A regional education authority is tendering for a technology kit for pupils of 10 to 14: a small tracked tank that they build and steer from a smartphone. Schools will use it for lessons on gearing, suspension and programming.

1. The built tank fits a storage compartment 320 mm long, 160 mm wide and 210 mm high.
2. Ready to run, it has a mass of 750 g at most.
3. It drives at 0.2 m/s or more on a level floor, and turns on the spot where friction reaches 0.7.
4. Pupils must see the suspension work: every road wheel rises and falls by at least 6 mm in all. With the suspension fully pressed down, 7 mm stays clear underneath.
5. It obeys Android phones over a classic Bluetooth serial link and stops within 1 s of losing it. The main switch is reached from outside.
6. Supply is 3.7 V nominal. One charge gives 2 hours of driving, and charging takes 14 hours at most. Our leads have USB type B plugs; our chargers give 7 to 24 V through 5.5 x 2.1 mm plugs.
7. The electronics come out by hand for bench lessons, with a small colour screen, two buttons and solderless wiring for pins at 2.54 mm pitch. The screen is readable in the tank.
8. Driving into a wall at full speed, or holding a track still, does no damage.
9. A teacher reaches motors and gears with one screwdriver, without destroying the bodywork. Tender rules ask that motors, cells, connectors and fasteners be common types with several suppliers.
10. The body has a turret and gun for show only. Pupils can paint it and glue things to it.
11. We need 3,000 a year, at about €55 each ex works, tooling apart.
12. The maker is a plastics moulding and packaging shop. Its moulds can have four slides at most, and all assembly is by hand.

**Design reasoning**

**What the floor asks of the drive**

1. I size for the full 750 g, which is 7.4 N. The outer road wheels stand 165 mm apart and the tracks 115 mm apart. Turning on the spot takes 0.7 x 7.4 x 165 / 4 = 214 N mm, so each track pushes with 1.9 N. At the sprocket's 16.8 mm pitch radius that is 31 mN m. I add about 6 for the taut track's bearings, an estimate: 37 mN m a side.

**Electronics above the tracks, not between them**

2. Screen, wiring board, cell and sockets need a case 116 x 140 mm. Between the tracks, it would make the tank 116 + 2.6 of tub walls + 2 x (9.5 of suspension + 22 of track) = 182 mm wide, over the 160 limit. So a narrow tub, 74 mm wide, carries the drive, and the case lies in a hull 125 mm wide above the tracks.

3. Price settles the body's material. A moulded hull and turret would need large tools for shapes that only enclose. Solid card 1.5 mm thick, cut and creased, needs none, and takes paint and glue. The deck under it is 6.5 mm double-wall corrugated board, bought cut and creased.

**Two small motors and three gear stages**

4. Each track has its own size 130 motor, so unequal speeds steer. The motors lie across the tub, shafts inward, so spur gears suffice.

5. The stages are 9:36, 10:38 and 10:38 in module 0.5, or 57.8 to 1. Two stages would need about 7.6 to 1 each. A 9-tooth pinion then wants a wheel of 17.1 mm pitch radius, but the axles lie only 16.7 mm above the tub's inner floor.

6. At 8,000 rpm, less the driver's voltage drop, the sprocket turns at 131 rpm. Fourteen links of 7.54 mm a turn give 0.23 m/s. Rated torque is 0.8 x 57.8 x 0.73 = 34 mN m; stall behind the driver's 1 ohm is 106. A turn at full mass thus runs slightly above the rated point, but far below stall.

7. At stall the last mesh carries 106 / 9.5 = 11 N. Over 3.7 mm of face, with a form factor of 0.25, that is 24 MPa in the acetal pinion. Acetal and nylon alternate along the train, so no gear runs on its own plastic.

8. The output shaft is 3 mm stainless hexagon, which keys gear and sprocket without pins. Its weakest section is the 2.3 mm clip groove inside the tub's wall: 106 N mm over 2.4 mm³ is 44 MPa in torsion. The sprocket overhangs its bush in the tub, so at stall the journal presses there with about 18 N, or 0.5 MPa over 6.4 x 5.5 mm. The same overhang bends the shaft: about 7 N at the output gear's bearing, 17 mm from the groove, gives 120 N mm over 1.2 mm³, or 100 MPa. Both together make 126 MPa, where stainless 303 yields at about 240. Fatigue at the sharp groove, as the shaft turns under load, is still to be worked out.

**A track that stays on**

9. Each track is one rubber loop of 78 links, 22 mm wide. Separate links would mean 156 pieces to pin by hand. Horns 3.4 mm high run between the twin rims of every wheel, and 14 sprocket teeth push on lugs at the track's edges.

10. The loop is moulded 3.7 mm shorter than its way round the wheels and should pull with about 2 N, to be measured. The idler's bracket slides outward in four notches of 1.2 mm to take up a long or worn loop. A rail on the tub, 0.05 mm behind the bracket, keeps a knock from turning it about its single screw.

**Suspension that can be seen**

11. Each road wheel hangs on a 12.5 mm arm that swings 11 degrees up and 22 down: 2.4 + 4.7 = 7.1 mm. A one-piece flexing arm would save twelve springs, but plastic creeps under constant load and the tank would settle. I use coil springs, two to a tower, partly visible through windows.

12. A spring presses halfway along its arm, so the wheel gets half its force. The eight middle springs give 0.95 N each. The four end ones also bear the track's pull and give 3.3 N, from 0.7 mm wire instead of 0.5.

13. Wheels run on 4.4 mm acetal pins that snap into the arms. A pin yields at about 65 MPa x 8.4 mm³ / 7.2 mm = 75 N at the track's middle, ten times the tank's weight.

**Power, stopping and leads**

14. One 18650 cell of 2,600 mAh feeds everything through a resettable 2 A fuse and the switch. Turning takes about 0.3 A a motor, and the electronics about 0.15 A.

15. Each motor has its own resettable fuse and a shunt that the processor reads. The program must stop both motors 0.5 s after the last command. It must also switch off a motor whose shunt reads over 0.5 A for 1 s, until that motor's command returns to zero.

16. Each motor's two leads pass a clip on the gearbox, then rise through cover, deck notch and hull slot to keyed plugs under the tail window. The same window shows the screen.

**Making**

- Tub, cover, gearbox, wheels, rollers, outer sprocket halves, towers, muzzle and case: injection-moulded ABS. The tub needs two slides for the posts on its sides.
- Arms, wheel pins, idler brackets and inner sprocket halves: moulded acetal, since they slide or snap.
- To save tools, the gearbox is one half used twice, and one tower serves six places.
- Tracks: pressed, with four slides for shoes and lugs.
- Hull and turret wraps: laser-cut and creased. Side plates: die-cut.
- Gears: moulded, in acetal and nylon. Springs: coiled. Main board: FR4, soldered.
- Output shafts: sawn from bar and grooved. Barrel: sawn tube.
- Bought: motors, cell, XH connectors, ISO 2338 pins, DIN 6799 clips, tapping screws, display and radio modules.

**Assembly and service**

1. Lay the lower gearbox half in the tub, then output gears, pins with their gears, and motors. Screw on the upper half.
2. Push each sprocket with its shaft through the tub's bush and clip it inside the wall.
3. Fill the towers with arms and springs on the bench; screw on towers and idler brackets. Snap on the wheels, screw on the rollers, and stretch on the tracks.
4. Thread the leads, screw on the cover from below, glue the deck to it and the hull to the deck.
5. Slide in the controller from the right, plug in the motors, and close the hatch on its hook-and-loop pads. Glue on the turret.

For service, pull the motor plugs and undo four screws under the belly. Cover and body lift off together, because the apron's glue doesn't hold to the tub. Four more screws open the gearbox.

**Check against the brief**

1. Size: met, 279 x 138 x 186 mm over muzzle and sprockets.
2. Mass: 580 g by estimate; to be weighed.
3. Speed: 0.23 m/s by calculation at 3.7 V, but only about 0.20 when the cell is down to 3.4 V; to be tested there. Turning: 37 mN m needed against 106 at stall, but beyond 1 s the switch-off at 0.5 A leaves only about 106 x 0.5 / 0.79 = 67, and in a long turn the motor's fuse, which holds 0.35 A, only 47; to be tested on carpet, with the tank warm.
4. Wheel travel: 7.1 mm at the arms, but missed with the track on. The track rises from the front wheel at 41 degrees, so its 2 N lifts that wheel with 1.3 N. The spring presses it down with 1.65 N, less 0.28 N per mm of drop: it drops about 1 mm, where 6 - 2.4 = 3.6 mm is needed. A middle wheel has 0.48 N, less 0.08 per mm, and the track's 2 N takes 2 x 2 / 33 = 0.12 per mm: it drops 2.4 mm. Before release, the loop must be longer and the end springs softer, with more preload in all twelve; both are to be worked out, and may cost grip in reverse. How far a taut track lets a wheel drop is to be tested. Clearance: met. The towers' sills are lowest, at 10.5 mm, and 8.1 mm with every arm on its upper stop.
5. Link: the HC-05 module is of the kind asked for, to be tried with Android phones. Stop: 0.5 s as specified, to be tested. Switch: met, through a window in the hatch.
6. Supply: met, 3.7 V. Driving: 2.6 Ah / 0.75 A = 3.5 h of constant turning, less what is left when the tank parks at 3.4 V; to be tested. Charging: 2.6 Ah / 0.3 A = 8.7 h plus the final taper; to be tested. Both plugs fit.
7. Bench use: met; the case slides out by hand, with colour screen, two buttons and a 170-point breadboard. The screen is read from behind.
8. Wall: to be tested. The muzzle leads the tracks by 4 mm, so the barrel runs back to the turret's rear wall. A low obstacle meets the idlers, whose brackets hold on teeth only 0.6 mm high. Held track: to be tested. Stall is 0.79 A at 3.7 V but 0.72 A at 3.4 V, and the fuse is only sure to open at 0.75 A. The program's switch-off at 0.5 A therefore guards a held motor, and is to be tried at 3.4 V.
9. Service: met. Common parts: met for cell, connectors, screws and clips. ISO 2338 lists 2 mm pins only up to 20 mm long; whether several suppliers stock 32 mm, or rod must be cut, is to be checked. The motors are of the common size 130, but whether several makers supply this winding with a short knurled shaft is to be checked.
10. Body: met; turret and gun are fixed.
11. Volume suits the processes. Price: not costed; the card body, repeated mouldings and small brushed motors serve it.
12. Maker's limits: met for slides, four at most, and hand assembly. Rubber tracks, springs, shafts and the soldered board are outside its trade: suppliers are to be found. Whether pupils manage the build, hot glue included, is to be tried.

The change required in point 4 isn't in the model yet: it still has the shorter loop, the stiffer end springs and the lower preload in all twelve.

Two weak spots stay open. A fall from a table can break a wheel pin; a new one is cheap and snaps in, but whether the authority wants a stronger one is to be asked. In reverse at rated torque, with the first wheel on its stop, the track's slack side goes loose: the wheel's rise leaves the loop a pull of about 1.2 N, and the drive's 34 / 16.8 = 2.0 N, borne by some three quarters of its length, uses up 1.5. The new loop and springs must be worked out for this too. Whether the longer loop then skips teeth is to be tested in turns on the spot, where one track runs in reverse.

design.py (build123d, millimetres) builds the pieces and their assembly, and ends with product, the parts list, where each made piece names the folder of its shop programs. Its other words: bodies: what moves as one, the first standing still; joins: how the copies of a body hold; joints: a tree, each at 0 in the pose drawn; stops: copies that meet at the end of a range; couples: gears, screws, belts and cables; rolls: how it runs on the floor; springs: their two ends; cables: drawn only; order: each copy with the way it comes from, and how far; show: about six seconds of the product at work; along: threaded on before the wire is fixed; yearly: how many are made in a year; spec: the ratings, loads, sizes and flows of such a product; drives: what moves each axis. Part 1 of 2:

FILE: design.py
"""Smartphone-controlled tank: a card body on a moulded, sprung track chassis, with its controller in the hull.

The gun points to -y, the tank's left side is +x, and y = 0 lies midway between the road wheels.
"""

from math import acos, atan2, cos, degrees, dist, pi, radians, sin, tan

from build123d import *


DRAFT = 0.6
SHUT_OFF = 3  # the lean of a notch's sides, where a mould's halves shut on each other
WALL = 1.5
CORNER_R, ROOT_R = 0.6, 0.3  # inside corners of mouldings: between walls, and at the roots of ribs
PILOT, PILOT_L, SCREW_HOLE, SCREW_BOSS = 2.0, 8.5, 2.9, 5.4  # for 2.6 tapping screws
SIDES = (1, -1)  # left, right

# Track
LINKS, TRACK_W, BELT_W, BELT_T, PAD_H = 78, 22, 17, 1.4, 1.8
PAD_L, LUG_L, LUG_H, HORN_H = 4.6, 3.6, 2.3, 3.4
TRACK_GRIP = 0.7  # drawn so far into sprocket, rollers and idler, the loop is 3.7 short; in 80 Shore A it then pulls with 2 N

TRACK_X = 57.5
WHEEL_D, WHEEL_W, WHEEL_GAP, WHEEL_WALL = 30.6, 21, 5, 1.1
INNER_RIM = 8.5  # from the track's middle: a road wheel's inner half is the narrower one, and clears the tower by 2.5
WHEEL_Z, WHEEL_PITCH = PAD_H + BELT_T + WHEEL_D / 2, 33
BOGIES = (-2 * WHEEL_PITCH, 0, 2 * WHEEL_PITCH)
RIM_W, DISH_FLOOR_R, DISH_FLOOR = 2.7, 7, 5.2
HUB_R, HUB_END, SLEEVE_R, WHEEL_BORE = 4.5, 7, 3.3, 4.56
IDLER, IDLER_D = (-107.5, 39), 28.6
SPROCKET = (131, 34.5)
SPROCKET_TEETH, RING_T, RING_OUT = 14, 2.2, 10.9
ROLLER_D, ROLLER_Z, ROLLER_W, ROLLER_OUT = 15.5, 50, 4, 8.8
POST_ROOT, POST_TIP, POST_END, ROLLER_SLEEVE = 5.2, 4.6, 65.2, 3.7
PIN_D, PIN_HEAD = 4.4, 5.8
SPIGOT_D, PIN_BARB, BARB_FLATS, SLIT_W, SLIT_L = 3.5, 4.2, 2.2, 1.4, 7  # each leg's tip gives 0.6 of its 0.7

# Suspension; depths count outward from the tub's side
PIVOT_U, PIVOT_D, PIVOT_L, PIVOT_PLAY = 4, 3.1, 10.5, 0.2
ARM_L, ARM_R, ARM_HUB = WHEEL_PITCH / 2 - PIVOT_U, 3.6, 2.6
DROOP, BUMP = -22, 11  # 7 mm at the wheel
TOWER_ROOM, TOWER_DEPTH, TOWER_HALF, TOWER_WALL, TOWER_TOP = 8, 9.5, 15.1, 1.3, 55.5
TOWER_RIBS = (31, 33, 35)
TOWER_SCREW_Z, TOWER_BOSS, SPRING_RAMP = 31, 5.5, 0.8
SPRING_D, SPRING_FITTED, SPRING_FREE = 6.5, 14, 16.9
SPRING, END_SPRING = (0.5, 9), (0.7, 11)  # wire, coils: 0.95 and 3.3 N as fitted; the end wheels also bear the track's pull
SPRING_U = PIVOT_U + ARM_L / 2
STUB_END = 13.3
PIN_SEAT, PIN_NECK, PIN_SHANK = 3, 7.8, 8.8  # the barb's ledge, and the cone from the pin's spigot to its full shank
BRACKET_ANGLE, BRACKET_SCREW, BRACKET_W, BRACKET_T = -55, 16.5, 8.4, 2.5
GUIDE_L, GUIDE_H, GUIDE_PLAY = 10, 2, 0.05  # the tub's rail behind the idler's bracket
RACK_FROM, RACK_PITCH, RACK_TEETH, IDLER_NOTCHES = 4.5, 1.2, 3, 4  # each notch outward takes up 1.8 of track, or adds 1 N

# Tub and cover; profiles are (y, z)
TUB_HALF, TUB_WALL, TUB_FLOOR, TUB_RIM, TUB_REAR = 37, 1.3, 16.5, 57, 147.5
TUB_INNER = TUB_HALF - TUB_WALL
TUB_BELLY = [(-111, 48), (-109.5, 34), (-98, TUB_FLOOR), (140, TUB_FLOOR), (147, 23), (TUB_REAR, TUB_RIM)]
TUB_NOSE_RIM = [(-70, TUB_RIM), (-92, 53)]
BUSH_D, BUSH_END, JOURNAL_D = 9.6, 44, 6.4
WELLS, WELL_TOP = [(x, y) for x in (29, -29) for y in (2, 112)], 50
TUB_RIBS = (-50, -16, 33, 66)
COVER_FRONT, COVER_STEP, COVER_TOP, SHELF_TOP, SHELF_HALF = -12, 93, 66, 64, 44
COVER_WINDOWS, COVER_WINDOW = (20, 68), (46, 38)  # under the deck
LEAD_Y = 103  # where the motor leads rise

# Twin gearbox, 9:36, 10:38, 10:38
MODULE, SHIFT, BACKLASH = 0.5, 0.3, 0.1
MOTOR_TEETH, FIRST_TEETH, PINION_TEETH, WHEEL_TEETH = 9, 36, 10, 38
RATIO = FIRST_TEETH / MOTOR_TEETH * (WHEEL_TEETH / PINION_TEETH) ** 2
GEAR_Z, OUTPUT_Y = SPROCKET[1], SPROCKET[0]
SECOND_Y = OUTPUT_Y - MODULE * (PINION_TEETH + WHEEL_TEETH) / 2
FIRST_Y = SECOND_Y - MODULE * (PINION_TEETH + WHEEL_TEETH) / 2
MOTOR_Y = FIRST_Y - MODULE * (MOTOR_TEETH + FIRST_TEETH) / 2
MOTOR_FACE, MOTOR_L, MOTOR_W, MOTOR_FLATS, MOTOR_BOSS, MOTOR_TAIL = 7.5, 25, 20.1, 15.1, 6.15, 10  # size 130
TAB_AT, TAG_TOP, TAG_HALF, TAG_NOTCH, TAG_NOTCH_W = 22.5, MOTOR_FLATS / 2 + 3, 4, 6.5, 6
GEAR_PIN_D, GEAR_PIN_L, GEAR_BAY, BOX_DEPTH, BOX_WALL, BOX_FLANGE = 2, 32, 14, 11.9, 1.3, 2.2
BOX_SCREWS = [(x, y) for x in (20, -20) for y in (MOTOR_Y - 13, SECOND_Y + 2)]
SHAFT_AF, SHAFT_PLAY, SHAFT_FROM, SHAFT_TO, SHAFT_CHAMFER = 3, 0.1, 11.5, 64.2, 0.4
GROOVE_D, GROOVE_W, GROOVE_LAND, CLIP_D, CLIP_T = 2.3, 0.65, 1, 6, 0.6  # E-clip DIN 6799 2.3
GROOVES = (TUB_INNER - 0.45 - GROOVE_W, SHAFT_TO - GROOVE_LAND - GROOVE_W)  # just inside the tub's wall, and in the sprocket's cup
LEAD_CLIP_X = 12
GATE_NOTCH, GATE_FLOOR = 1.7, GEAR_BAY - 0.8  # 0.6 deep in a compound gear's end
OUTPUT_SPIGOT, CRADLE_X = 3.2, 3.4
OUTPUT_SEAT, TAIL_SEAT = 3.1, MOTOR_TAIL / 2 + 0.03  # radii of the housing's open seats
OUTPUT_HUB_END, PINION_BORE = 21, 1.95  # the pinion presses on the motor's knurled 2 mm shaft
MOTOR_RPM, MOTOR_RATED, MOTOR_STALL, EFFICIENCY = 8000, 0.0008, 0.0032, 0.73  # at 3.7 V, on level ground; N m
CELL_VOLTS, MOTOR_OHMS, DRIVER_OHMS, LEVEL_AMPS = 3.7, 3.7, 1, 0.2  # the driver's ohms: bridge, shunt and fuse

# Deck of double-wall corrugated board; flutes are (height, pitch)
LINER_T, FLUTE_BEND = 0.3, 0.4
LOWER_FLUTE, UPPER_FLUTE = (3.3, 5.8), (2.3, 4.1)
DECK_W, DECK_FRONT, DECK_REAR = 99, -49, 118
DECK_TOP = COVER_TOP + 3 * LINER_T + LOWER_FLUTE[0] + UPPER_FLUTE[0]
APRON_W, APRON_L, APRON_ANGLE, CREASE_Y = 70, 62, 12, -51
NOTCH_W, NOTCH_FROM = 12, LEAD_Y - 6

# Hull and turret; profiles are (y, z)
CARD = 1.5
SUNK, SEAM, HATCH_PLAY, WINDOW_R = 2, 0.4, 0.2, 4
HULL_W, HULL_FLOOR, HULL_ROOF = 125, 76, 127.5
HULL = [(-45, HULL_FLOOR), (89, HULL_FLOOR), (120, 95.5), (74, HULL_ROOF), (-30, HULL_ROOF), (-77, 100)]
USB_WINDOW = (14, 94.5, 26, 16)  # y, z, length, height
LEAD_SLOT = (16, 10, 17)  # across, along, and from the floor's crease
TAIL_WINDOW = (86, 8, 24)  # across, from the tail's crease, and on into the roof: over screen, buttons and motor plugs
FINGER_NOTCH = (47, 22, 17, 7)  # in the hatch's top edge: y, length, depth, radius
TURRET_W = 86
TURRET = [(-2, HULL_ROOF), (20, HULL_ROOF), (69.5, 147), (58, 187), (-5, 171), (-22.2, 162), (-20.5, 142.5)]
GUN_HEIGHT = 8.3  # up the turret's front face
BARREL_D, BARREL_WALL, BARREL_OUT = 9, 1, 105.5
MUZZLE_W, MUZZLE_H, MUZZLE_L, MUZZLE_BORE = 20, 17, 20, 5
DAB_X, DAB_YS, SEAM_Y = 43, (-12, 80), (HULL[0][0] + HULL[1][0]) / 2
GLUE_DABS = [(s * DAB_X, y) for s in SIDES for y in DAB_YS] + [(x, SEAM_Y) for x in (DAB_X, 0, -DAB_X)]  # the last three close the floor's seam
GLUE_RUN = [(-20, 58, 77), (5, 55, 74.5), (30, 52, 71.5), (52, 50.3, 68.5), (72, 50.3, 68)]  # y, x, z: from the hull's left edge down to the deck's

# Controller; its sizes count from the middle of its underside
CASE_W, CASE_L, CASE_H, BASE_H, CASE_R, CASE_CHAMFER = 116, 140, 26, 20.4, 6, 4
CASE_WALL, LID_WALL, TAPE_W, TAPE_T, FOAM_T = 1.2, 1.3, 12, 1.6, 5
CASE_BLEND = 2.4  # outside, at both edges of the chamfer
CASE_AT = (0, 22, HULL_FLOOR + CARD + TAPE_T)
BOARD_HALF, BOARD_FRONT, BOARD_REAR, BOARD_T, BOARD_Z = 55.5, -43, 67.5, 1, 8.2
BOARD_TOP, BOARD_R, BOARD_HOLE = BOARD_Z + BOARD_T, 4, 3.2
CASE_SCREWS = [(x, y) for x in (49, -49) for y in (-37, 61)]
BOARD_POSTS = [(51, 6), (-51, -8), (19.5, 64), (-19.5, 64), (32, 50), (-8, -38), (-20, 20)]
CELL_D, CELL_L, CELL_AT = 18.6, 68, (19, -56, 11.8)
USB_AT, USB_W, USB_H, USB_L = (58.5, -7), 12, 10.9, 16.5  # mouth; USB type B
JACK_AT, JACK_W, JACK_H, JACK_L = (-58.3, -22), 9, 11, 14.5  # mouth; DC jack 5.5 x 2.1
SWITCH_AT, SWITCH_W, SWITCH_H = (-55, 14), 19, 12.7  # y, z in the right wall
PORT_PLAY, SWITCH_PLAY = 0.8, 0.05  # at the floors of the base's notches
XH_PITCH, XH_L, XH_H = 2.5, 11.5, 6.1  # JST XH, side entry
MOTOR_PORTS, SWITCH_PORT, CELL_PORT = [(14, 74.5), (-14, 74.5)], (-34.5, BOARD_FRONT), (-22.5, BOARD_FRONT)
HEADER_PITCH, HEADER_H = 2.54, 8.5
MODULE_RISE = HEADER_H + 2.5
SCREEN_AT, RADIO_AT, JUMPERS_AT = (-41, 48), (-32, -16), (8, 20)  # the middles of their headers
SCREEN_POSTS, POST_HOLE = [(SCREEN_AT[0] + 50, SCREEN_AT[1] + s * 11) for s in SIDES], 3.4
BUTTONS = [(26, 60), (37, 60)]
BREADBOARD_AT, BREADBOARD = (31, 24), (35, 47, 8.5)
RECESS = 2.5
FLOOR_TAPES, GLIDERS = ([(x, y - CASE_AT[1]) for y in DAB_YS] for x in (4 - DAB_X, DAB_X - 4))  # over the glue dabs: tapes by the hatch, felt on the far side
HATCH_TAPES, HATCH_X = [(5, 12.2), (45, 12.2)], CASE_W / 2 - 0.1 + TAPE_T  # y, z; the hatch's inner face
PULL_TAB_AT = (4 - CASE_W / 2, -5)


# ---------------------------------------------------------------- outlines

def slope(length):
    """What the draft takes off a face of that length."""
    return length * tan(radians(DRAFT))


def polar(r, angle, about=(0, 0)):
    return about[0] + r * cos(radians(angle)), about[1] + r * sin(radians(angle))


def outline(corners, radius=0, inset=0):
    """A polygon, drawn in by inset, with round corners."""
    with BuildSketch() as shape:
        Polygon(*corners, align=None)
        if inset:
            offset(amount=-inset, kind=Kind.INTERSECTION)
        if radius:
            fillet(shape.vertices(), radius)
    return shape.sketch


def turned(profile):
    """A half section of (r, z) points, ready to revolve about z."""
    return Plane.XZ * outline(profile)


def rounded(section, *corners):
    """A half section with the inside corners at these (r, z) rounded."""
    return fillet([section.vertices().sort_by_distance((r, 0, z))[0] for r, z in corners], CORNER_R)


def notch(x, y, along_x, along_y, floor, rim):
    """A notch in a moulding's rim, with its sizes at the floor."""
    lean = 2 * (rim - floor) * tan(radians(SHUT_OFF))
    with BuildPart() as room:
        for z, grow in ((floor, 0), (rim, lean)):
            with BuildSketch(Plane.XY.offset(z)):
                with Locations((x, y)):
                    Rectangle(along_x + grow, along_y + grow)
        loft(ruled=True)
    return room.part


def chain(runs):
    """A face inside a closed chain: each run is a point, or three points on an arc; straight lines join them."""
    edges = [Edge.make_three_point_arc(*run) for run in runs if len(run) == 3]
    edges += [Edge.make_line(a[-1], b[0]) for a, b in zip(runs, runs[1:] + runs[:1]) if dist(a[-1], b[0]) > 1e-6]
    face = Face(Wire(edges))
    return face if face.normal_at().Z > 0 else -face


def pilot_hole(depth):
    """A boss's hole: straight where the screw cuts its thread, then cored on with draft."""
    with BuildPart() as hole:
        revolve(turned([(0, 0), (PILOT / 2, 0), (PILOT / 2, PILOT_L), (0.8, depth), (0, depth)]), Axis.Z)
    return hole.part


def hexagon(across_flats):
    with BuildSketch() as shape:
        RegularPolygon(across_flats / 2, 6, major_radius=False)
    return shape.sketch


def hex_lead_in(z, way):
    """The cone that leads the output shaft into a hexagon bore, whose mouth is at z."""
    return turned([(0, z), (SHAFT_AF / 2 + 0.5, z), (SHAFT_AF / 2 - 0.1, z + 0.8 * way), (0, z + 0.8 * way)])


def spur(teeth, shift, phase=0.0):
    """Involute teeth, 20 degrees; a tooth points along +x, turned by phase pitches."""
    pitch_r, pressure = MODULE * teeth / 2, radians(20)
    addendum = 0.9 if shift > 0 else 1  # a pinion's teeth are topped, so that they keep a land
    base, root, tip = pitch_r * cos(pressure), pitch_r - MODULE * (1.25 - shift), pitch_r + MODULE * (addendum + shift)
    thickness = MODULE * (pi / 2 + 2 * shift * tan(pressure)) - BACKLASH / 2

    def half(r):
        roll = acos(min(base / r, 1))
        return degrees(thickness / (2 * pitch_r) + tan(pressure) - pressure - tan(roll) + roll)

    low, step = max(base, root), 360 / teeth
    flank = (low, (low + tip) / 2, tip)
    tooth = [[(root, -half(low))], [(r, -half(r)) for r in flank], [(r, half(r)) for r in flank[::-1]], [(root, half(low))]]
    return chain([[polar(r, (k + phase) * step + a) for r, a in run] for k in range(teeth) for run in tooth])


# ---------------------------------------------------------------- the track's way round the wheels

def track_way(sprocket_r, grip=0):
    """For each wheel that the belt's middle line turns on: centre, radius, and the angles at which it comes and leaves."""
    wheel_r, roller_r, end = (WHEEL_D + BELT_T) / 2, (ROLLER_D + BELT_T) / 2 - grip, BOGIES[-1] + WHEEL_PITCH / 2
    wheels = [(SPROCKET, sprocket_r - grip), ((BOGIES[-1], ROLLER_Z), roller_r), ((BOGIES[0], ROLLER_Z), roller_r),
              (IDLER, (IDLER_D + BELT_T) / 2 - grip), ((-end, WHEEL_Z), wheel_r), ((end, WHEEL_Z), wheel_r)]
    leaves = [degrees(atan2(b[1] - a[1], b[0] - a[0]) - acos((ra - rb) / dist(a, b)))
              for (a, ra), (b, rb) in zip(wheels, wheels[1:] + wheels[:1])]
    return [(c, r, leaves[k - 1], leaves[k - 1] + (leaves[k] - leaves[k - 1]) % 360) for k, (c, r) in enumerate(wheels)]


def track_runs(way):
    """Each wheel's arc and the straight after it, as lengths."""
    return [(r * radians(off - on), dist(polar(r, off, c), polar(after[1], off, after[0])))
            for (c, r, on, off), after in zip(way, way[1:] + way[:1])]


SPROCKET_R = 17  # pitch radius: it settles where the teeth and the stretched links have one pitch
for _ in range(5):
    TRACK_PITCH = sum(map(sum, track_runs(track_way(SPROCKET_R)))) / LINKS
    SPROCKET_R = SPROCKET_TEETH * TRACK_PITCH / (2 * pi)
TRACK_WAY = track_way(SPROCKET_R, TRACK_GRIP)
MOULDED_PITCH = sum(map(sum, track_runs(TRACK_WAY))) / LINKS


def on_track(links):
    """The place so many links on from the sprocket's rearmost tooth; its y points out of the loop."""
    left = (links * MOULDED_PITCH + TRACK_WAY[0][1] * radians(-TRACK_WAY[0][2] % 360)) % (LINKS * MOULDED_PITCH)
    for (c, r, on, off), (arc, straight) in zip(TRACK_WAY, track_runs(TRACK_WAY)):
        if left <= arc:
            angle = on + degrees(left / r)
            return Location(polar(r, angle, c), angle - 90)
        if left <= arc + straight:
            return Location(polar(left - arc, off + 90, polar(r, off, c)), off - 90)
        left -= arc + straight


def track_loop(out):
    """The area inside the belt's middle line, grown by out."""
    return chain([[polar(r + out, a, c) for a in (on, (on + off) / 2, off)] for c, r, on, off in TRACK_WAY])


# ---------------------------------------------------------------- running gear; z runs outward from the track's middle

def make_track():
    edge, top = BELT_W / 2 - 0.2, BELT_T / 2 + PAD_H
    with BuildPart() as pad:  # a framed shoe with two clipped corners and two studs, and the guide horn under it
        with BuildSketch(Plane.XZ) as shoe:
            Polygon((-PAD_L / 2, -edge), (0, -edge), (PAD_L / 2, 1.8 - edge), (PAD_L / 2, edge - 1.8), (0, edge), (-PAD_L / 2, edge), align=None)
        extrude(amount=-top)
        with BuildSketch(Plane.XZ.offset(-top)):
            add(shoe.sketch_local)
            offset(amount=-0.9, kind=Kind.INTERSECTION)
            with GridLocations(0, 5, 1, 2):
                Rectangle(1.2, 2, mode=Mode.SUBTRACT)
        extrude(amount=0.6, mode=Mode.SUBTRACT)
        with BuildSketch(Plane.YZ):
            Polygon((0, -1.7), (0, 1.7), (-BELT_T / 2 - HORN_H, 0.9), (-BELT_T / 2 - HORN_H, -0.9), align=None)
        extrude(amount=1.3, both=True)
    with BuildPart() as lugs:  # a cross bar that ends in the two lugs which the sprocket drives
        with BuildSketch(Plane.XY.offset(BELT_W / 2 - 0.1)):
            with Locations((0, (LUG_H - BELT_T) / 2 + 0.1)):
                lug = Rectangle(LUG_L, LUG_H)
            chamfer(lug.vertices(), 0.7)
        extrude(amount=(TRACK_W - BELT_W) / 2 + 0.1)
        mirror(about=Plane.XY)
        Box(1.4, BELT_T / 2 + 0.6, BELT_W + 1, align=(Align.CENTER, Align.MIN, Align.CENTER))
    with BuildPart() as track:
        extrude(track_loop(BELT_T / 2) - track_loop(-BELT_T / 2), amount=BELT_W / 2, both=True)
        with Locations(*[on_track(k) for k in range(LINKS)]):
            add(pad.part)
        with Locations(*[on_track(k + 0.5) for k in range(LINKS)]):
            add(lugs.part)
    return track.part


def wheel_section(d, bore_r, face=WHEEL_W / 2):
    """Rim, dish and hub of one wheel half."""
    r, back, t = d / 2, WHEEL_GAP / 2, WHEEL_WALL
    dish, lean = r - RIM_W, slope(face - back)
    with BuildSketch(Plane.XZ) as section:
        with BuildLine():
            Polyline((DISH_FLOOR_R, DISH_FLOOR), (HUB_R, DISH_FLOOR), (HUB_R - 0.3, HUB_END), (bore_r, HUB_END),
                     (bore_r, DISH_FLOOR - t), (DISH_FLOOR_R + 0.3, DISH_FLOOR - t))
            RadiusArc((DISH_FLOOR_R + 0.3, DISH_FLOOR - t), (dish + 0.4, face - 1.8), -13)
            Polyline((dish + 0.4, face - 1.8), (r - t - lean, face - 1.8), (r - t, back), (r, back), (r - lean, face - 0.8))
            RadiusArc((r - lean, face - 0.8), (r - lean - 0.8, face), -0.82)
            Polyline((r - lean - 0.8, face), (dish + 1.1, face), (dish + 1, face - 0.4), (dish, face - 0.4))
            RadiusArc((dish, face - 0.4), (DISH_FLOOR_R, DISH_FLOOR), 12)
        make_face()
    return section.sketch


def wheel_hollow(d, face=WHEEL_W / 2):
    """The room behind a wheel half, up to the middle of its wall."""
    dish, top, floor = d / 2 - RIM_W, face - 1.2, DISH_FLOOR - 0.5
    with BuildPart() as hollow:
        revolve(turned([(0, 0), (d / 2 - 0.5, 0), (d / 2 - 0.5, top), (dish + 0.1, top), ((dish + DISH_FLOOR_R) / 2 + 0.5, floor + 0.4 * (top - floor)),
                        (DISH_FLOOR_R + 0.2, floor), (0, floor)]), Axis.Z)
    return hollow.part


def outer_half(d):
    bore_r, web = WHEEL_BORE / 2, DISH_FLOOR - WHEEL_WALL
    with BuildPart() as wheel:
        revolve(wheel_section(d, bore_r), Axis.Z)
        revolve(turned([(bore_r, web), (SLEEVE_R + 0.55, web), (SLEEVE_R + 0.4, -web), (SLEEVE_R, -web), (SLEEVE_R, 0.3 - HUB_END),
                        (SLEEVE_R - 0.3, -HUB_END), (bore_r, -HUB_END)]), Axis.Z)
        mouth = bore_r + 0.08
        revolve(turned([(0, HUB_END), (mouth, HUB_END), (bore_r + 0.01, 0), (mouth, -HUB_END), (0, -HUB_END)]), Axis.Z, mode=Mode.SUBTRACT)
        with BuildSketch(Plane.XY.offset(DISH_FLOOR)):  # ring of bolt heads
            with PolarLocations(5.7, 8):
                Circle(0.8)
        extrude(amount=1.2, taper=5)
    return wheel.part


def make_wheel_outer():
    return outer_half(WHEEL_D)


def make_wheel_inner():
    hollow = wheel_hollow(WHEEL_D, INNER_RIM)
    with BuildPart() as wheel:
        with BuildSketch(Plane.XY.offset(INNER_RIM)):  # ribs from rim to dish
            with PolarLocations(WHEEL_D / 2 - 2.5, 8):
                Rectangle(5, 1.05)
        extrude(amount=WHEEL_GAP / 2 + 0.6 - INNER_RIM, taper=DRAFT)
        add(hollow, mode=Mode.INTERSECT)
        revolve(wheel_section(WHEEL_D, SLEEVE_R + 0.05, INNER_RIM), Axis.Z)
    return wheel.part


def make_idler_outer():
    return outer_half(IDLER_D)


def make_idler_inner():
    hollow, tip = wheel_hollow(IDLER_D), IDLER_D / 2 - RIM_W
    with BuildPart() as idler:
        with BuildSketch(Plane.XY.offset(DISH_FLOOR - 0.5)):  # three spokes in the dish
            with PolarLocations((HUB_R - 0.5 + tip) / 2, 3, start_angle=90):
                Rectangle(tip - HUB_R + 0.5, 1.3)
        extrude(amount=WHEEL_W / 2 - DISH_FLOOR, taper=1)
        revolve(turned([(0, HUB_END - 0.3), (HUB_R, HUB_END - 0.3), (tip + 0.2, WHEEL_W / 2 - 0.8), (tip + 0.2, WHEEL_W), (0, WHEEL_W)]), Axis.Z, mode=Mode.SUBTRACT)
        add(hollow, mode=Mode.SUBTRACT)
        revolve(wheel_section(IDLER_D, SLEEVE_R + 0.05), Axis.Z)
    return idler.part


def make_wheel_pin():
    """Its full shank goes on into the socket; the split spigot behind it only keeps it there."""
    ledge, neck, shank = (TUB_HALF + depth - TRACK_X for depth in (PIN_SEAT - 0.1, PIN_NECK, PIN_SHANK))
    r, tip = SPIGOT_D / 2, ledge - 2.2
    with BuildPart() as pin:
        revolve(turned([(0, HUB_END + 2.2), (PIN_HEAD / 2 - 0.7, HUB_END + 2.2), (PIN_HEAD / 2, HUB_END + 1.5), (PIN_HEAD / 2, HUB_END + 0.2),
                        (PIN_D / 2, HUB_END + 0.2), (PIN_D / 2, shank), (r, neck), (r, ledge), (PIN_BARB / 2, ledge), (PIN_BARB / 2, ledge - 0.4),
                        (r - 0.15, tip), (0, tip)]), Axis.Z)
        with BuildSketch(Plane.XZ):  # the slit and two flats let the barb through
            with Locations((0, tip)):
                SlotOverall(2 * SLIT_L, SLIT_W, rotation=90)
        extrude(amount=PIN_HEAD, both=True, mode=Mode.SUBTRACT)
        with Locations((0, 0, tip)):
            with GridLocations(0, BARB_FLATS + 2, 1, 2):
                Box(PIN_HEAD, 2, 2 * (ledge - tip), mode=Mode.SUBTRACT)
    return pin.part


def post_r(x):
    """Radius of a roller's post at x."""
    return (POST_ROOT + (POST_TIP - POST_ROOT) * (x - TUB_HALF) / (POST_END - TUB_HALF)) / 2


def roller_section(bore_r):
    """A disc with a round rim and a sunk web; its outer face is at ROLLER_OUT."""
    r, face, back = ROLLER_D / 2, ROLLER_OUT, ROLLER_OUT - ROLLER_W
    with BuildSketch(Plane.XZ) as section:
        Polygon((bore_r, back + 1.2), (r - 1.8, back + 1.2), (r - 1.6, back), (r, back), (r - slope(ROLLER_W), face),
                (r - 2.1, face), (r - 2.6, face - 1.3), (bore_r, face - 1.3), align=None)
        fillet(section.vertices().group_by(Axis.Y)[-1], 0.8)
    return section.sketch


def make_roller_outer():
    web, end = ROLLER_OUT - ROLLER_W + 1.2, TUB_HALF + TOWER_DEPTH + 0.2 - TRACK_X
    seat, step = -web, ROLLER_OUT - 1.3
    with BuildPart() as roller:
        revolve(roller_section(1), Axis.Z)
        revolve(turned([(0, web), (4.15, web), (4.15 - slope(2 * web), seat), (ROLLER_SLEEVE, seat), (ROLLER_SLEEVE, -step),
                        (ROLLER_SLEEVE - 0.1, end), (0, end)]), Axis.Z)
        revolve(turned([(0, step), (post_r(TRACK_X + step) + 0.1, step), (post_r(TRACK_X + end) + 0.1, end), (0, end)]), Axis.Z, mode=Mode.SUBTRACT)
    return roller.part


def make_roller_inner():
    with BuildPart() as roller:
        revolve(roller_section(ROLLER_SLEEVE + 0.05), Axis.Z)
    return roller.part


def sprocket_ring():
    root, tip, step = SPROCKET_R - BELT_T / 2, SPROCKET_R + 2.7, 360 / SPROCKET_TEETH
    flank = [(root, 1.9), (SPROCKET_R + 0.4, 1.55), (tip, 0.55)]  # radius, half the tooth's width
    rise, fall = ([(r, way * degrees(w / r)) for r, w in flank[::-way]] for way in (-1, 1))
    tooth = [rise, fall, [fall[-1], (root, step / 2), (root, step - fall[-1][1])]]
    return chain([[polar(r, k * step + a) for r, a in run] for k in range(SPROCKET_TEETH) for run in tooth])


CUP_R, CUP_FLOOR, CLOCK_PEG, HEX_GRIP = 7.5, 2.5, 6, 7


def make_sprocket_outer():
    ring, web = RING_OUT - RING_T, CUP_FLOOR - WALL
    hub_root, drum_root, cup_corners = (3.2, web), (CUP_R + WALL, ring), [(3, CUP_FLOOR), (CUP_R - 0.4, CUP_FLOOR)]
    drum = rounded(turned([(0, -WHEEL_GAP / 2), (3.1, -WHEEL_GAP / 2), hub_root, (CUP_R + 1.1, web), drum_root, (CUP_R + 2 * WALL, ring),
                           (CUP_R + WALL, RING_OUT), (CUP_R + 1.2, RING_OUT + 0.7), (0, RING_OUT + 0.7)]), hub_root, drum_root)
    cup = rounded(turned([(0, 5), (2.9, 5), *cup_corners, (CUP_R, RING_OUT + 0.7), (0, RING_OUT + 0.7)]), *cup_corners)
    with BuildPart() as sprocket:
        extrude(Plane.XY.offset(ring) * sprocket_ring(), amount=RING_T)
        revolve(drum, Axis.Z)
        revolve(cup, Axis.Z, mode=Mode.SUBTRACT)
        with BuildSketch(Plane.XY.offset(RING_OUT)):  # a rib on each tooth, a bolt head between each two
            with PolarLocations(SPROCKET_R - 1.8, SPROCKET_TEETH):
                SlotOverall(5.5, 1.2)
            with PolarLocations(11.2, SPROCKET_TEETH, start_angle=180 / SPROCKET_TEETH):
                Circle(0.9)
        extrude(amount=0.7, taper=5)
        with BuildSketch(Plane.XY.offset(ring)):  # ribs down the drum
            with PolarLocations(CUP_R + 2, SPROCKET_TEETH // 2):
                Rectangle(3, 1.2)
        extrude(amount=-5, taper=1)
        with BuildSketch(Plane.XY.offset(web)):  # clocks the inner half
            with Locations((CLOCK_PEG, 0)):
                Circle(1)
        extrude(amount=-web - WHEEL_GAP / 2 - WALL, taper=DRAFT)
        extrude(hexagon(SHAFT_AF + SHAFT_PLAY), amount=6, both=True, mode=Mode.SUBTRACT)
        revolve(hex_lead_in(-WHEEL_GAP / 2, 1), Axis.Z, mode=Mode.SUBTRACT)
    return sprocket.part


def make_sprocket_inner():
    ring, web, drum = RING_T - RING_OUT, -WHEEL_GAP / 2, SPROCKET_R - BELT_T / 2
    shoulder, end, r = BUSH_END + 0.3 - TRACK_X, BUSH_END - 5.5 - TRACK_X, JOURNAL_D / 2
    corners = [(drum - 1.45, web - WALL), (4.2, web - WALL)]
    hollow = rounded(turned([(4.05, shoulder), (drum - 1.3, shoulder), (drum - 1.3, -RING_OUT), *corners]), *corners)
    with BuildPart() as sprocket:
        extrude(Plane.XY.offset(-RING_OUT) * sprocket_ring(), amount=RING_T)
        revolve(turned([(0, ring), (drum - 0.02, ring), (drum - 0.1, web - 0.4), (drum - 0.5, web), (0, web)]), Axis.Z)
        revolve(turned([(0, web), (5, web), (5, shoulder), (r, shoulder), (r - 0.09, end + 0.4), (r - 0.4, end), (0, end)]), Axis.Z)
        revolve(hollow, Axis.Z, mode=Mode.SUBTRACT)
        with Locations((CLOCK_PEG, 0, web)):
            Cylinder(1.05, 2 * WALL, mode=Mode.SUBTRACT)
        extrude(hexagon(SHAFT_AF + SHAFT_PLAY), amount=end, mode=Mode.SUBTRACT)
        revolve(hex_lead_in(web, -1), Axis.Z, mode=Mode.SUBTRACT)
        revolve(turned([(0, web - HEX_GRIP), (1.82, web - HEX_GRIP), (1.98, end), (0, end)]), Axis.Z, mode=Mode.SUBTRACT)  # clears the shaft
    return sprocket.part


# ---------------------------------------------------------------- suspension; z runs outward from the tub's side

def arm_edge(u, angle, edge):
    """The height of an arm's upper (1) or lower (-1) edge at u from the tower's middle, when it stands at that angle."""
    return WHEEL_Z + (u - PIVOT_U) * tan(radians(angle)) + edge * ARM_R / cos(radians(angle))


def pin_socket():
    """The bore for a wheel pin: a close seat for its shank, a cone that closes its barb, and the ledge that this snaps behind."""
    seat, r = PIN_D / 2 + 0.02, SPIGOT_D / 2 + 0.05
    return turned([(0, 0), (PIN_BARB / 2 + 0.16, 0), (PIN_BARB / 2 + 0.12, PIN_SEAT), (r, PIN_SEAT), (r, PIN_NECK), (seat, PIN_SHANK),
                   (seat, STUB_END - 0.3), (seat + 0.2, STUB_END), (0, STUB_END)])


def make_swing_arm():
    """Its hub reaches through the tower's face; the bore has the taper of the tub's pivot."""
    bore, side = (PIVOT_D + PIVOT_PLAY) / 2, TOWER_ROOM - 0.2
    with BuildPart() as arm:
        with BuildSketch(Plane.XY.offset(0.2)):
            SlotCenterPoint((ARM_L / 2, 0), (0, 0), 2 * ARM_R)
        extrude(amount=side - 0.2, taper=DRAFT)
        with BuildSketch(Plane.XY.offset(side)):
            with Locations((ARM_L, 0)):
                Circle(ARM_R - 0.15)
        extrude(amount=STUB_END - side, taper=DRAFT)
        revolve(turned([(0, side), (ARM_HUB, side), (ARM_HUB - 0.03, PIVOT_L - 0.3), (ARM_HUB - 0.25, PIVOT_L), (0, PIVOT_L)]), Axis.Z)
        with BuildSketch():
            with Locations((ARM_L / 2 - 0.4, 0)):
                RectangleRounded(5.8, 4.6, 1)
        extrude(amount=TOWER_ROOM, taper=DRAFT, mode=Mode.SUBTRACT)
        revolve(turned([(0, 0), (bore + 0.5, 0), (bore, 0.5), (bore - slope(PIVOT_L), PIVOT_L), (0, PIVOT_L)]), Axis.Z, mode=Mode.SUBTRACT)
        revolve(Pos(ARM_L, 0) * pin_socket(), Axis((ARM_L, 0, 0), (0, 0, 1)), mode=Mode.SUBTRACT)
    return arm.part


def bell(inset=0, shoulder=12):
    """A tower's outline above the arms."""
    with BuildSketch() as shape:
        add(outline([(-TOWER_HALF, WHEEL_Z), (TOWER_HALF, WHEEL_Z), (TOWER_HALF, 39), (6, TOWER_TOP), (-6, TOWER_TOP), (-TOWER_HALF, 39)], inset=inset))
        fillet(shape.vertices().group_by(Axis.Y)[1], shoulder - inset)
        fillet(shape.vertices().group_by(Axis.Y)[-1], 5 - inset)
    return shape.sketch


def make_spring_tower():
    """It is filled with its two arms and springs from behind, and then goes on to the tub."""
    roof, pocket, foot = WHEEL_Z + ARM_R + SPRING_FITTED, SPRING_D / 2 + 0.3, 10.5
    ledge = [arm_edge(u, DROOP, -1) for u in (2, foot)]
    back = Plane.XY.offset(TOWER_ROOM)
    inside, stop = SPRING_U - pocket, [arm_edge(u, BUMP, 1) for u in (SPRING_U - pocket - TOWER_WALL, SPRING_U - pocket)]
    lean = slope(TOWER_ROOM)
    with BuildPart() as arch:  # it ends where a raised arm meets it
        loft([bell(lean), back * bell()], ruled=True)
        loft([bell(TOWER_WALL - lean, 10.5), back * bell(TOWER_WALL, 10.5)], ruled=True, mode=Mode.SUBTRACT)
        with BuildSketch():
            Polygon(*[(u, arm_edge(abs(u), BUMP, 1) + lean) for u in (WHEEL_PITCH, 0, -WHEEL_PITCH)], (-WHEEL_PITCH, 0), (WHEEL_PITCH, 0), align=None)
        extrude(amount=TOWER_ROOM, taper=DRAFT, mode=Mode.SUBTRACT)
    with BuildSketch(back) as guides:  # beside the springs
        Polygon((inside - TOWER_WALL, stop[0] + 0.3), (inside, stop[1] + 0.3), (inside, roof + WALL), (inside - TOWER_WALL, roof + WALL), align=None)
        mirror(about=Plane.YZ)
    with BuildSketch(back) as seats:  # over the springs
        Polygon((inside - TOWER_WALL, roof), (TOWER_HALF - 0.8, roof), (TOWER_HALF - 0.8, roof + WALL), (inside - TOWER_WALL, roof + WALL), align=None)
        mirror(about=Plane.YZ)
    with BuildSketch(back) as ribs:
        with Locations(*[(s * TOWER_HALF, z) for s in SIDES for z in TOWER_RIBS]):
            Rectangle(1, 1)
    with BuildSketch(back) as sill:  # a hanging arm lies on it
        Polygon((0, ledge[0]), (0, ledge[0] - WALL), (2, ledge[0] - WALL), (foot, ledge[1] - WALL), (foot, ledge[1]), (2, ledge[0]), align=None)
        mirror(about=Plane.YZ)
    with BuildSketch(back) as front:
        add(bell())
        Polygon((0, ledge[1] - WALL), (foot, ledge[1] - WALL), (foot + 1, ledge[1]), (foot + 1, WHEEL_Z + 5), (0, WHEEL_Z + 5), align=None)
        split(bisect_by=Plane.YZ)
        mirror(about=Plane.YZ)
    with BuildPart() as tower:
        for walls in (guides, seats, sill, ribs):
            extrude(walls.sketch, amount=TOWER_ROOM, taper=DRAFT)
        mirror(about=back, mode=Mode.REPLACE)
        with BuildSketch(Plane.YZ.offset(SPRING_U)):  # a ramp leads each spring under its seat
            Polygon((roof, 0), (roof + SPRING_RAMP, 0), (roof, 2 * SPRING_RAMP), align=None)
        ramp = extrude(amount=pocket, both=True, mode=Mode.SUBTRACT)
        mirror(ramp, about=Plane.YZ, mode=Mode.SUBTRACT)
        add(arch.part)
        extrude(front.sketch, amount=TOWER_DEPTH - TOWER_ROOM, taper=25)
        behind = tower.faces().filter_by(Plane.XY).sort_by_distance((0, TOWER_SCREW_Z, TOWER_ROOM))[0]
        roots = behind.edges().filter_by_position(Axis.X, 1 - TOWER_HALF, TOWER_HALF - 1).filter_by_position(Axis.Y, WHEEL_Z + 2 * ARM_R, TOWER_TOP)
        fillet(roots, CORNER_R)  # the walls' roots behind the face, but for those that the arms stop against
        with BuildSketch(back):
            with Locations(*[(s * (PIVOT_U + ARM_L), WHEEL_Z - 2) for s in SIDES]):  # room for the axles
                SlotOverall(16.8, 9.2, rotation=90)
            with Locations(*[(s * SPRING_U, roof - 5.4) for s in SIDES]):  # the coils show through
                RectangleRounded(4.4, 8, 1)
            with Locations(*[(s * PIVOT_U, WHEEL_Z) for s in SIDES]):
                Circle(ARM_HUB + 0.15)
            with Locations((0, ROLLER_Z)):
                Circle(POST_ROOT / 2)
        extrude(amount=TOWER_DEPTH, mode=Mode.SUBTRACT)
        with Locations((0, TOWER_SCREW_Z, TOWER_BOSS)):  # the screw's head lies sunk
            Cone(3.9, 4, TOWER_ROOM - TOWER_BOSS, align=(Align.CENTER, Align.CENTER, Align.MIN))
        with Locations((0, TOWER_SCREW_Z, TOWER_DEPTH)):
            CounterBoreHole(SCREW_HOLE / 2, 2.7, TOWER_DEPTH - TOWER_BOSS - WALL)
    return tower.part


def rack(teeth, play=0):
    """Teeth across the idler's bracket: a few stand on the tub, and the bracket has grooves for them at each notch."""
    with BuildPart() as row:
        with BuildSketch(Plane.XZ):
            with Locations(*[(RACK_FROM + k * RACK_PITCH, 0) for k in range(teeth)]):
                Polygon((-0.4 - play, 0), (0.4 + play, 0), (0.2 + play, 0.6 + play), (-0.2 - play, 0.6 + play), align=None)
        extrude(amount=2.2 + 2 * play, both=True)
    return row.part


def bracket_guide():
    """A rail on the tub, along the bracket's rear edge: a knock on the idler can't turn the bracket about its screw."""
    with BuildPart() as rail:
        with BuildSketch():
            with Locations((0, BRACKET_W / 2 + GUIDE_PLAY)):
                Rectangle(GUIDE_L, WALL, align=Align.MIN)
        extrude(amount=GUIDE_H, taper=1)
        chamfer(rail.faces().sort_by(Axis.Z)[-1].edges().sort_by(Axis.Y)[0], 0.5)
    return rail.part


def make_idler_bracket():
    """With its screw eased it moves outward notch by notch, to tighten a long or worn track; drawn in the first."""
    seat, travel, grooves = TOWER_BOSS + WALL, IDLER_NOTCHES * RACK_PITCH, rack(RACK_TEETH + IDLER_NOTCHES, 0.03)
    with BuildPart() as bracket:
        with BuildSketch():
            SlotCenterPoint(((BRACKET_SCREW + travel) / 2, 0), (0, 0), BRACKET_W)
        extrude(amount=BRACKET_T, taper=3)
        revolve(turned([(0, BRACKET_T), (4, BRACKET_T), (3.65, 5), (ARM_R - 0.1, STUB_END), (0, STUB_END)]), Axis.Z)
        with BuildSketch(Plane.XY.offset(BRACKET_T)):  # a rib takes the track's pull and a knock on the idler
            with Locations((BRACKET_SCREW / 2, 0)):
                Rectangle(BRACKET_SCREW - 6, 2.4)
        extrude(amount=4, taper=1)
        revolve(pin_socket(), Axis.Z, mode=Mode.SUBTRACT)
        for width, height, taper, mode in ((8.1, seat, 1.5, Mode.ADD), (SCREW_BOSS + 0.2, TOWER_BOSS, 1, Mode.SUBTRACT), (SCREW_HOLE, seat, 0, Mode.SUBTRACT)):
            with BuildSketch():  # a long cup over the tub's boss, with a slot for the screw
                with Locations((BRACKET_SCREW + travel / 2, 0)):
                    SlotCenterToCenter(travel, width)
            extrude(amount=height, taper=taper, mode=mode)
        add(grooves, mode=Mode.SUBTRACT)
    return bracket.part


def coil(wire):
    with BuildPart() as spring:
        with BuildSketch():
            Circle(SPRING_D / 2)
            Circle(SPRING_D / 2 - wire, mode=Mode.SUBTRACT)
        extrude(amount=SPRING_FITTED)
    return spring.part


def make_spring():
    return coil(SPRING[0])


def make_end_spring():
    return coil(END_SPRING[0])


# ---------------------------------------------------------------- tub and cover

def tub_profile(inset=0):
    """The tub's side view, carried on above its rim."""
    (y0, z0), (y1, z1) = TUB_BELLY[:2]
    high = TUB_RIM + 20
    return Plane.YZ * outline([(y0 + (y0 - y1) * (high - z0) / (z0 - z1), high), *TUB_BELLY[1:-1], (TUB_REAR + 0.3, high)], 4 - inset, inset)


def above_rim():
    """The side view of all that lies above the tub's rim."""
    (y0, z0), (y1, z1) = TUB_BELLY[0], TUB_NOSE_RIM[-1]
    return Plane.YZ * outline([(200, TUB_RIM), (200, 120), (-160, 120), (-160, z0 - 10 * (z1 - z0) / (y1 - y0)),
                               (y0 - 10, z0 - 10 * (z1 - z0) / (y1 - y0)), *TUB_NOSE_RIM[::-1]])


def tub_room():
    with BuildPart() as room:
        extrude(tub_profile(TUB_WALL), amount=TUB_HALF, both=True)
        with BuildSketch(Plane.XY.offset(TUB_RIM + 1)):
            Rectangle(2 * TUB_INNER, 400)
        extrude(amount=-TUB_RIM, taper=DRAFT, mode=Mode.INTERSECT)
        sides = room.faces().sort_by(Axis.X)
        fillet([edge for side in (sides[0], sides[-1]) for edge in side.edges() if edge.center().Z < TUB_RIM], CORNER_R)
    return room.part


def make_tub():
    floor, teeth, rail = TUB_FLOOR + TUB_WALL, rack(RACK_TEETH), bracket_guide()
    screws = [(y, TOWER_SCREW_Z) for y in BOGIES] + [polar(BRACKET_SCREW, BRACKET_ANGLE, IDLER)]
    with BuildPart() as pivot:
        Cone(PIVOT_D / 2, PIVOT_D / 2 - slope(PIVOT_L - 0.2), PIVOT_L - 0.2, align=(Align.CENTER, Align.CENTER, Align.MIN))
        chamfer(pivot.edges().sort_by(Axis.Z)[-1], 0.3)
    with BuildPart() as tub:
        extrude(tub_profile(), amount=TUB_HALF, both=True)
        extrude(above_rim(), amount=TUB_HALF, both=True, mode=Mode.SUBTRACT)
        add(tub_room(), mode=Mode.SUBTRACT)
        split(bisect_by=Plane.YZ)
        side = Plane.YZ.offset(TUB_HALF)
        with Locations(*[side * Pos(y, ROLLER_Z) for y in BOGIES]):  # roller posts
            Cone(POST_ROOT / 2, POST_TIP / 2, POST_END - TUB_HALF, align=(Align.CENTER, Align.CENTER, Align.MIN))
        with BuildSketch(Plane.YZ.offset(POST_END)):
            with Locations(*[(y, ROLLER_Z) for y in BOGIES]):
                Circle(0.8)
        extrude(amount=-9, mode=Mode.SUBTRACT)
        with Locations(*[side * Pos(y + s * PIVOT_U, WHEEL_Z) for y in BOGIES for s in SIDES]):  # pivots of the swing arms
            add(pivot.part)
        with Locations(side * Location(IDLER, BRACKET_ANGLE)):  # the idler's bracket stands on these teeth, against this rail
            add(teeth)
            add(rail)
        with BuildSketch(side):  # bosses of the towers and the idler bracket
            with Locations(*screws):
                Circle(SCREW_BOSS / 2)
        extrude(amount=TOWER_BOSS, taper=1)
        with Locations(*[side * Pos(*at) for at in screws]):
            Cylinder(PILOT / 2, 2 * TOWER_BOSS, mode=Mode.SUBTRACT)
        with Locations(side * Pos(*SPROCKET)):  # the sprocket's bush; only the shaft passes the wall, and its clip bears behind it
            Cone(BUSH_D / 2, BUSH_D / 2 - 0.1, BUSH_END - TUB_HALF, align=(Align.CENTER, Align.CENTER, Align.MIN))
            Cone(JOURNAL_D / 2 + 0.02, JOURNAL_D / 2 + 0.1, BUSH_END - TUB_HALF, align=(Align.CENTER, Align.CENTER, Align.MIN), mode=Mode.SUBTRACT)
            Cylinder(SHAFT_AF / 2 + 0.5, 4 * WALL, mode=Mode.SUBTRACT)
        mirror(about=Plane.YZ)
        with BuildSketch(Plane.XY.offset(floor - 0.1)):  # floor ribs
            with Locations(*[(0, y) for y in TUB_RIBS]):
                Rectangle(2 * TUB_INNER + 1, 1.1)
        extrude(amount=4, taper=DRAFT)
        fillet(tub.edges(Select.NEW), ROOT_R)
        with BuildSketch(Plane.XY.offset(floor)):  # the gearbox stands on four bosses
            with Locations(*BOX_SCREWS):
                Circle(SCREW_BOSS / 2 + 0.1)
        extrude(amount=GEAR_Z - BOX_FLANGE - floor, taper=DRAFT)
        with Locations(*[(x, y, GEAR_Z) for x, y in BOX_SCREWS]):
            Hole(PILOT / 2, GEAR_Z - floor - 1)
        with Locations(*[(x, y, TUB_FLOOR) for x, y in WELLS]):  # the cover is screwed on from below
            Cone(4.6, 4.2, WELL_TOP - TUB_FLOOR, align=(Align.CENTER, Align.CENTER, Align.MIN))
            Cone(3.3, 2.9, WELL_TOP - WALL - TUB_FLOOR, align=(Align.CENTER, Align.CENTER, Align.MIN), mode=Mode.SUBTRACT)
            Cylinder(SCREW_HOLE / 2, 2 * WELL_TOP, mode=Mode.SUBTRACT)
    return tub.part


COVER_WALL, COVER_RAIL = 1.2, 1.05
COVER_BLOCKS = [(TUB_HALF, COVER_FRONT, COVER_STEP + COVER_WALL, COVER_TOP), (SHELF_HALF, COVER_STEP, TUB_REAR, SHELF_TOP)]  # half width, from, to, top


def cover_body(inset=0):
    with BuildPart() as body:
        for half, front, rear, top in COVER_BLOCKS:
            with BuildSketch(Plane.XY.offset(TUB_RIM)):
                with Locations((0, (front + rear) / 2)):
                    RectangleRounded(2 * (half - inset), rear - front - 2 * inset, 2 - inset)
            extrude(amount=top - TUB_RIM - inset, taper=1)
    return body.part


def cover_room():
    with BuildPart() as room:
        add(cover_body(COVER_WALL))
        with BuildSketch(Plane.XY.offset(SHELF_TOP - 1)):  # rails that carry the shelf on the tub's rim
            with Locations(*[(s * (TUB_HALF - TUB_WALL / 2), (COVER_STEP + TUB_REAR) / 2) for s in SIDES]):
                Rectangle(COVER_RAIL, TUB_REAR - COVER_STEP - 1.6)
        extrude(amount=TUB_RIM + 1 - SHELF_TOP, taper=DRAFT, mode=Mode.SUBTRACT)
        fillet([edge for edge in room.edges() if edge.center().Z > TUB_RIM + 1], CORNER_R)
    return room.part

def make_tub_cover():
    with BuildPart() as cover:
        add(cover_body())
        add(cover_room(), mode=Mode.SUBTRACT)
        with BuildSketch(Plane.XY.offset(TUB_RIM)):  # ribs down the shelf's sides
            with Locations((0, (COVER_STEP + TUB_REAR) / 2)):
                with GridLocations(2 * SHELF_HALF, 14, 2, 4):
                    Rectangle(1.8, 1.4)
        extrude(amount=SHELF_TOP - TUB_RIM - 0.5, taper=1)
        for x, y in WELLS:
            top = (COVER_TOP if y < COVER_STEP else SHELF_TOP) - COVER_WALL
            hole = pilot_hole(top - WELL_TOP - 0.5)
            with Locations((x, y, WELL_TOP)):
                Cone(SCREW_BOSS / 2 - 0.1, SCREW_BOSS / 2 + 0.1, top - WELL_TOP, align=(Align.CENTER, Align.CENTER, Align.MIN))
                add(hole, mode=Mode.SUBTRACT)
        for start, end, length, shift in ((COVER_TOP - 1, TUB_RIM, 4.6, 1.7), (TUB_RIM, TUB_RIM - 1.5, 3.4, 1.95)):  # two ribs end in pegs that find the tub's walls
            with BuildSketch(Plane.XY.offset(start)):
                with Locations(*[(s * (TUB_INNER - shift), 45) for s in SIDES]):
                    Rectangle(length, WALL if start > TUB_RIM else 1.3)
            extrude(amount=end - start, taper=DRAFT)
        with BuildSketch(Plane.XY.offset(SHELF_TOP)):
            with Locations((0, LEAD_Y)):
                SlotOverall(NOTCH_W, 6)
        extrude(amount=-COVER_WALL, mode=Mode.SUBTRACT)
        with BuildSketch(Plane.XY.offset(COVER_TOP)):
            with Locations(*[(0, y) for y in COVER_WINDOWS]):
                RectangleRounded(*COVER_WINDOW, 5)
        extrude(amount=-COVER_WALL, mode=Mode.SUBTRACT)
    return cover.part


# ---------------------------------------------------------------- gearbox; a gear's z is its distance from the tank's middle

BAY_HALF, BAY_END = MOTOR_FLATS / 2 + 0.15, MOTOR_FACE + MOTOR_L + 0.2
BAY_REAR = OUTPUT_Y + 10.5


def gearbox_plan(grow):
    """The room for motors and gears, grown by so much."""
    front, step = MOTOR_Y - BAY_HALF - grow, MOTOR_Y + BAY_HALF + grow
    half = [(BAY_END + grow, front), (BAY_END + grow, step), (GEAR_BAY + grow, step), (GEAR_BAY + grow, BAY_REAR + grow)]
    return outline(half + [(-x, y) for x, y in half[::-1]])


def gearbox_body(grow, depth):
    with BuildPart() as body:
        extrude(gearbox_plan(grow), amount=-depth)
        draft(body.faces().filter_by(Plane.XY, reverse=True), Plane.XY, -DRAFT)
    return body.part


def gearbox_room():
    """Its corners are round, but for the upright ones of the motors' bays, which the cans fill."""
    depth = BOX_DEPTH - BOX_WALL
    with BuildPart() as room:
        add(gearbox_body(0, depth))
        with BuildSketch(Plane.XY.offset(-depth)):  # the motors' front walls
            with Locations(*[(s * (MOTOR_FACE - 0.7), MOTOR_Y - 1.3) for s in SIDES]):
                Rectangle(1.4, 14)
            with Locations(*[(s * CRADLE_X, BAY_REAR + 0.5) for s in SIDES]):  # cradles for the output gears' spigots
                Rectangle(1.4, BAY_REAR - OUTPUT_Y + 4.5, align=(Align.CENTER, Align.MAX))
        extrude(amount=depth, taper=DRAFT, mode=Mode.SUBTRACT)
        rear = room.edges().filter_by_position(Axis.Y, BAY_REAR - 1, BAY_REAR).filter_by_position(Axis.Z, 1 - depth, -1)
        fillet(room.faces().sort_by(Axis.Z)[0].edges() + rear, CORNER_R)
    return room.part


# Notches for the motors' tags: x, y, size along x, size along y, floor, rim
TAG_NOTCHES = [(s * (BAY_END - 0.4 - TAG_NOTCH_W / 2), MOTOR_Y - BAY_HALF - BOX_WALL / 2, TAG_NOTCH_W, 3 * BOX_WALL, -TAG_NOTCH, 0) for s in SIDES]


def make_gearbox_half():
    """The lower half; a second one, turned over, closes it. z = 0 is the plane of the axles."""
    bays, notches = gearbox_room(), [notch(*sizes) for sizes in TAG_NOTCHES]
    with BuildPart() as half:
        add(gearbox_body(BOX_WALL, BOX_DEPTH))
        fillet(half.faces().sort_by(Axis.Z)[0].edges(), CORNER_R + BOX_WALL)
        with BuildSketch():  # flanges for screws, pegs and pin seats
            with Locations((0, (MOTOR_Y + OUTPUT_Y) / 2)):
                Rectangle(2 * BOX_SCREWS[0][0] + 7, OUTPUT_Y - MOTOR_Y - 8)
            with Locations(*[(x, y + 2.5) for x, y in BOX_SCREWS if y < MOTOR_Y]):
                SlotOverall(12, 7, rotation=90)
        extrude(amount=-BOX_FLANGE, taper=DRAFT)
        fillet(half.edges(Select.NEW).filter_by_position(Axis.Z, -BOX_FLANGE - 0.01, -BOX_FLANGE + 0.01), CORNER_R)
        with BuildSketch(Plane.YZ):
            with Locations((OUTPUT_Y, 0)):
                Circle(4.5)
            split(bisect_by=Plane.XZ)
        extrude(amount=OUTPUT_HUB_END, both=True)
        add(bays, mode=Mode.SUBTRACT)
        add(notches, mode=Mode.SUBTRACT)
        seats = [(MOTOR_Y, MOTOR_BOSS / 2 + 0.03, 0, MOTOR_FACE + 1), (MOTOR_Y, TAIL_SEAT, BAY_END - 1, BAY_END + 2),
                 (OUTPUT_Y, OUTPUT_SEAT, GEAR_BAY - 1, OUTPUT_HUB_END), (OUTPUT_Y, OUTPUT_SPIGOT / 2 + 0.1, 0, CRADLE_X + 1)]
        seats += [(y, GEAR_PIN_D / 2 + 0.02, 0, GEAR_PIN_L / 2 + 0.15) for y in (FIRST_Y, SECOND_Y)]
        for y, r, start, reach in seats:
            with Locations(*[Location((s * (start + reach) / 2, y, 0), (0, 90, 0)) for s in SIDES]):
                Cylinder(r, reach - start, mode=Mode.SUBTRACT)
        with BuildSketch(Plane.XY.offset(-BOX_DEPTH)):  # windows let the motors' heat out
            with Locations(*[(s * (MOTOR_FACE + TAB_AT - 4.5), MOTOR_Y) for s in SIDES]):
                RectangleRounded(12, 11, 1.5)
        extrude(amount=BOX_WALL, mode=Mode.SUBTRACT)
        with Locations(*BOX_SCREWS):
            Cylinder(SCREW_HOLE / 2, 2 * BOX_FLANGE, mode=Mode.SUBTRACT)
        with Locations((BOX_SCREWS[0][0], FIRST_Y + 4)):
            Cone(1.2, 1.05, 1.8, align=(Align.CENTER, Align.CENTER, Align.MIN))
        with Locations((-BOX_SCREWS[0][0], FIRST_Y + 4)):
            Cylinder(1.25, 2 * BOX_FLANGE, mode=Mode.SUBTRACT)
    return half.part


def make_motor_pinion():
    with BuildPart() as pinion:
        extrude(Plane.XY.offset(0.8) * spur(MOTOR_TEETH, SHIFT), amount=4.4)
        Cylinder(PINION_BORE / 2, 12, mode=Mode.SUBTRACT)
    return pinion.part


def compound_gear(teeth, wheel_from, wheel_to, pinion_to):
    """A wheel and a pinion on one sleeve, which spans half of the gear bay."""
    sleeve, start, end = 1.95, 0.1, GEAR_BAY - 0.2
    with BuildPart() as gear:
        extrude(Plane.XY.offset(wheel_from) * spur(teeth, -SHIFT), amount=wheel_to - wheel_from)
        extrude(Plane.XY.offset(wheel_to) * spur(PINION_TEETH, SHIFT, 0.5), amount=pinion_to - wheel_to)
        revolve(turned([(0, start), (sleeve - slope(wheel_from), start), (sleeve, wheel_from), (sleeve, pinion_to),
                        (sleeve - 2 * slope(end - pinion_to), end), (0, end)]), Axis.Z)
        Cylinder(GEAR_PIN_D / 2 + 0.05, 2 * GEAR_BAY, mode=Mode.SUBTRACT)
        with Locations((0, 0, GATE_FLOOR)):  # the gate's vestige lies in a notch, under the thrust face
            Box(GATE_NOTCH, sleeve + 1, 1, align=(Align.CENTER, Align.MIN, Align.MIN), mode=Mode.SUBTRACT)
    return gear.part


FIRST_FACES, SECOND_FACES, OUTPUT_FACES = (1, 3.5, 8.2), (5, 7.7, GATE_FLOOR), (9.5, 13.2)


def make_first_gear():
    return compound_gear(FIRST_TEETH, *FIRST_FACES)


def make_second_gear():
    return compound_gear(WHEEL_TEETH, *SECOND_FACES)


def make_output_gear():
    """It lies in the housing on its own hub and spigot, so that the shaft can follow once that is shut."""
    (back, face), spigot = OUTPUT_FACES, OUTPUT_SPIGOT / 2
    with BuildPart() as gear:
        extrude(Plane.XY.offset(back) * spur(WHEEL_TEETH, -SHIFT), amount=face - back)
        revolve(turned([(3.8, back), (7.2, back), (7.16, back + 2), (3.84, back + 2)]), Axis.Z, mode=Mode.SUBTRACT)  # cored from behind, so that it stays on the ejectors' half
        revolve(turned([(0, face), (3.8, face), (3.7, GEAR_BAY - 0.2), (3.02, GEAR_BAY - 0.2), (2.94, OUTPUT_HUB_END), (0, OUTPUT_HUB_END)]), Axis.Z)
        revolve(turned([(0, 0.1), (spigot - slope(back), 0.1), (spigot, back), (0, back)]), Axis.Z)
        extrude(Plane.XY.offset(SHAFT_FROM - 0.6) * hexagon(SHAFT_AF + SHAFT_PLAY), amount=OUTPUT_HUB_END, mode=Mode.SUBTRACT)
        revolve(hex_lead_in(OUTPUT_HUB_END, -1), Axis.Z, mode=Mode.SUBTRACT)
    return gear.part


def make_output_shaft():
    r, c = SHAFT_AF / 2 + 0.3, SHAFT_CHAMFER
    with BuildPart() as shaft:
        extrude(Plane.XY.offset(SHAFT_FROM) * hexagon(SHAFT_AF), amount=SHAFT_TO - SHAFT_FROM)
        revolve(turned([(0, SHAFT_FROM), (r - c, SHAFT_FROM), (r, SHAFT_FROM + c), (r, SHAFT_TO - c), (r - c, SHAFT_TO), (0, SHAFT_TO)]), Axis.Z, mode=Mode.INTERSECT)
        for z in GROOVES:
            revolve(turned([(GROOVE_D / 2, z), (r, z), (r, z + GROOVE_W), (GROOVE_D / 2, z + GROOVE_W)]), Axis.Z, mode=Mode.SUBTRACT)
    return shaft.part


def make_shaft_clip():
    """Its mouth opens toward +x."""
    with BuildPart() as clip:
        with BuildSketch():
            Circle(CLIP_D / 2)
            Circle(GROOVE_D / 2, mode=Mode.SUBTRACT)
            Polygon((0, -0.97), (1, -0.97), (3, -1.3), (3, 1.3), (1, 0.97), (0, 0.97), align=None, mode=Mode.SUBTRACT)
        extrude(amount=CLIP_T)
    return clip.part
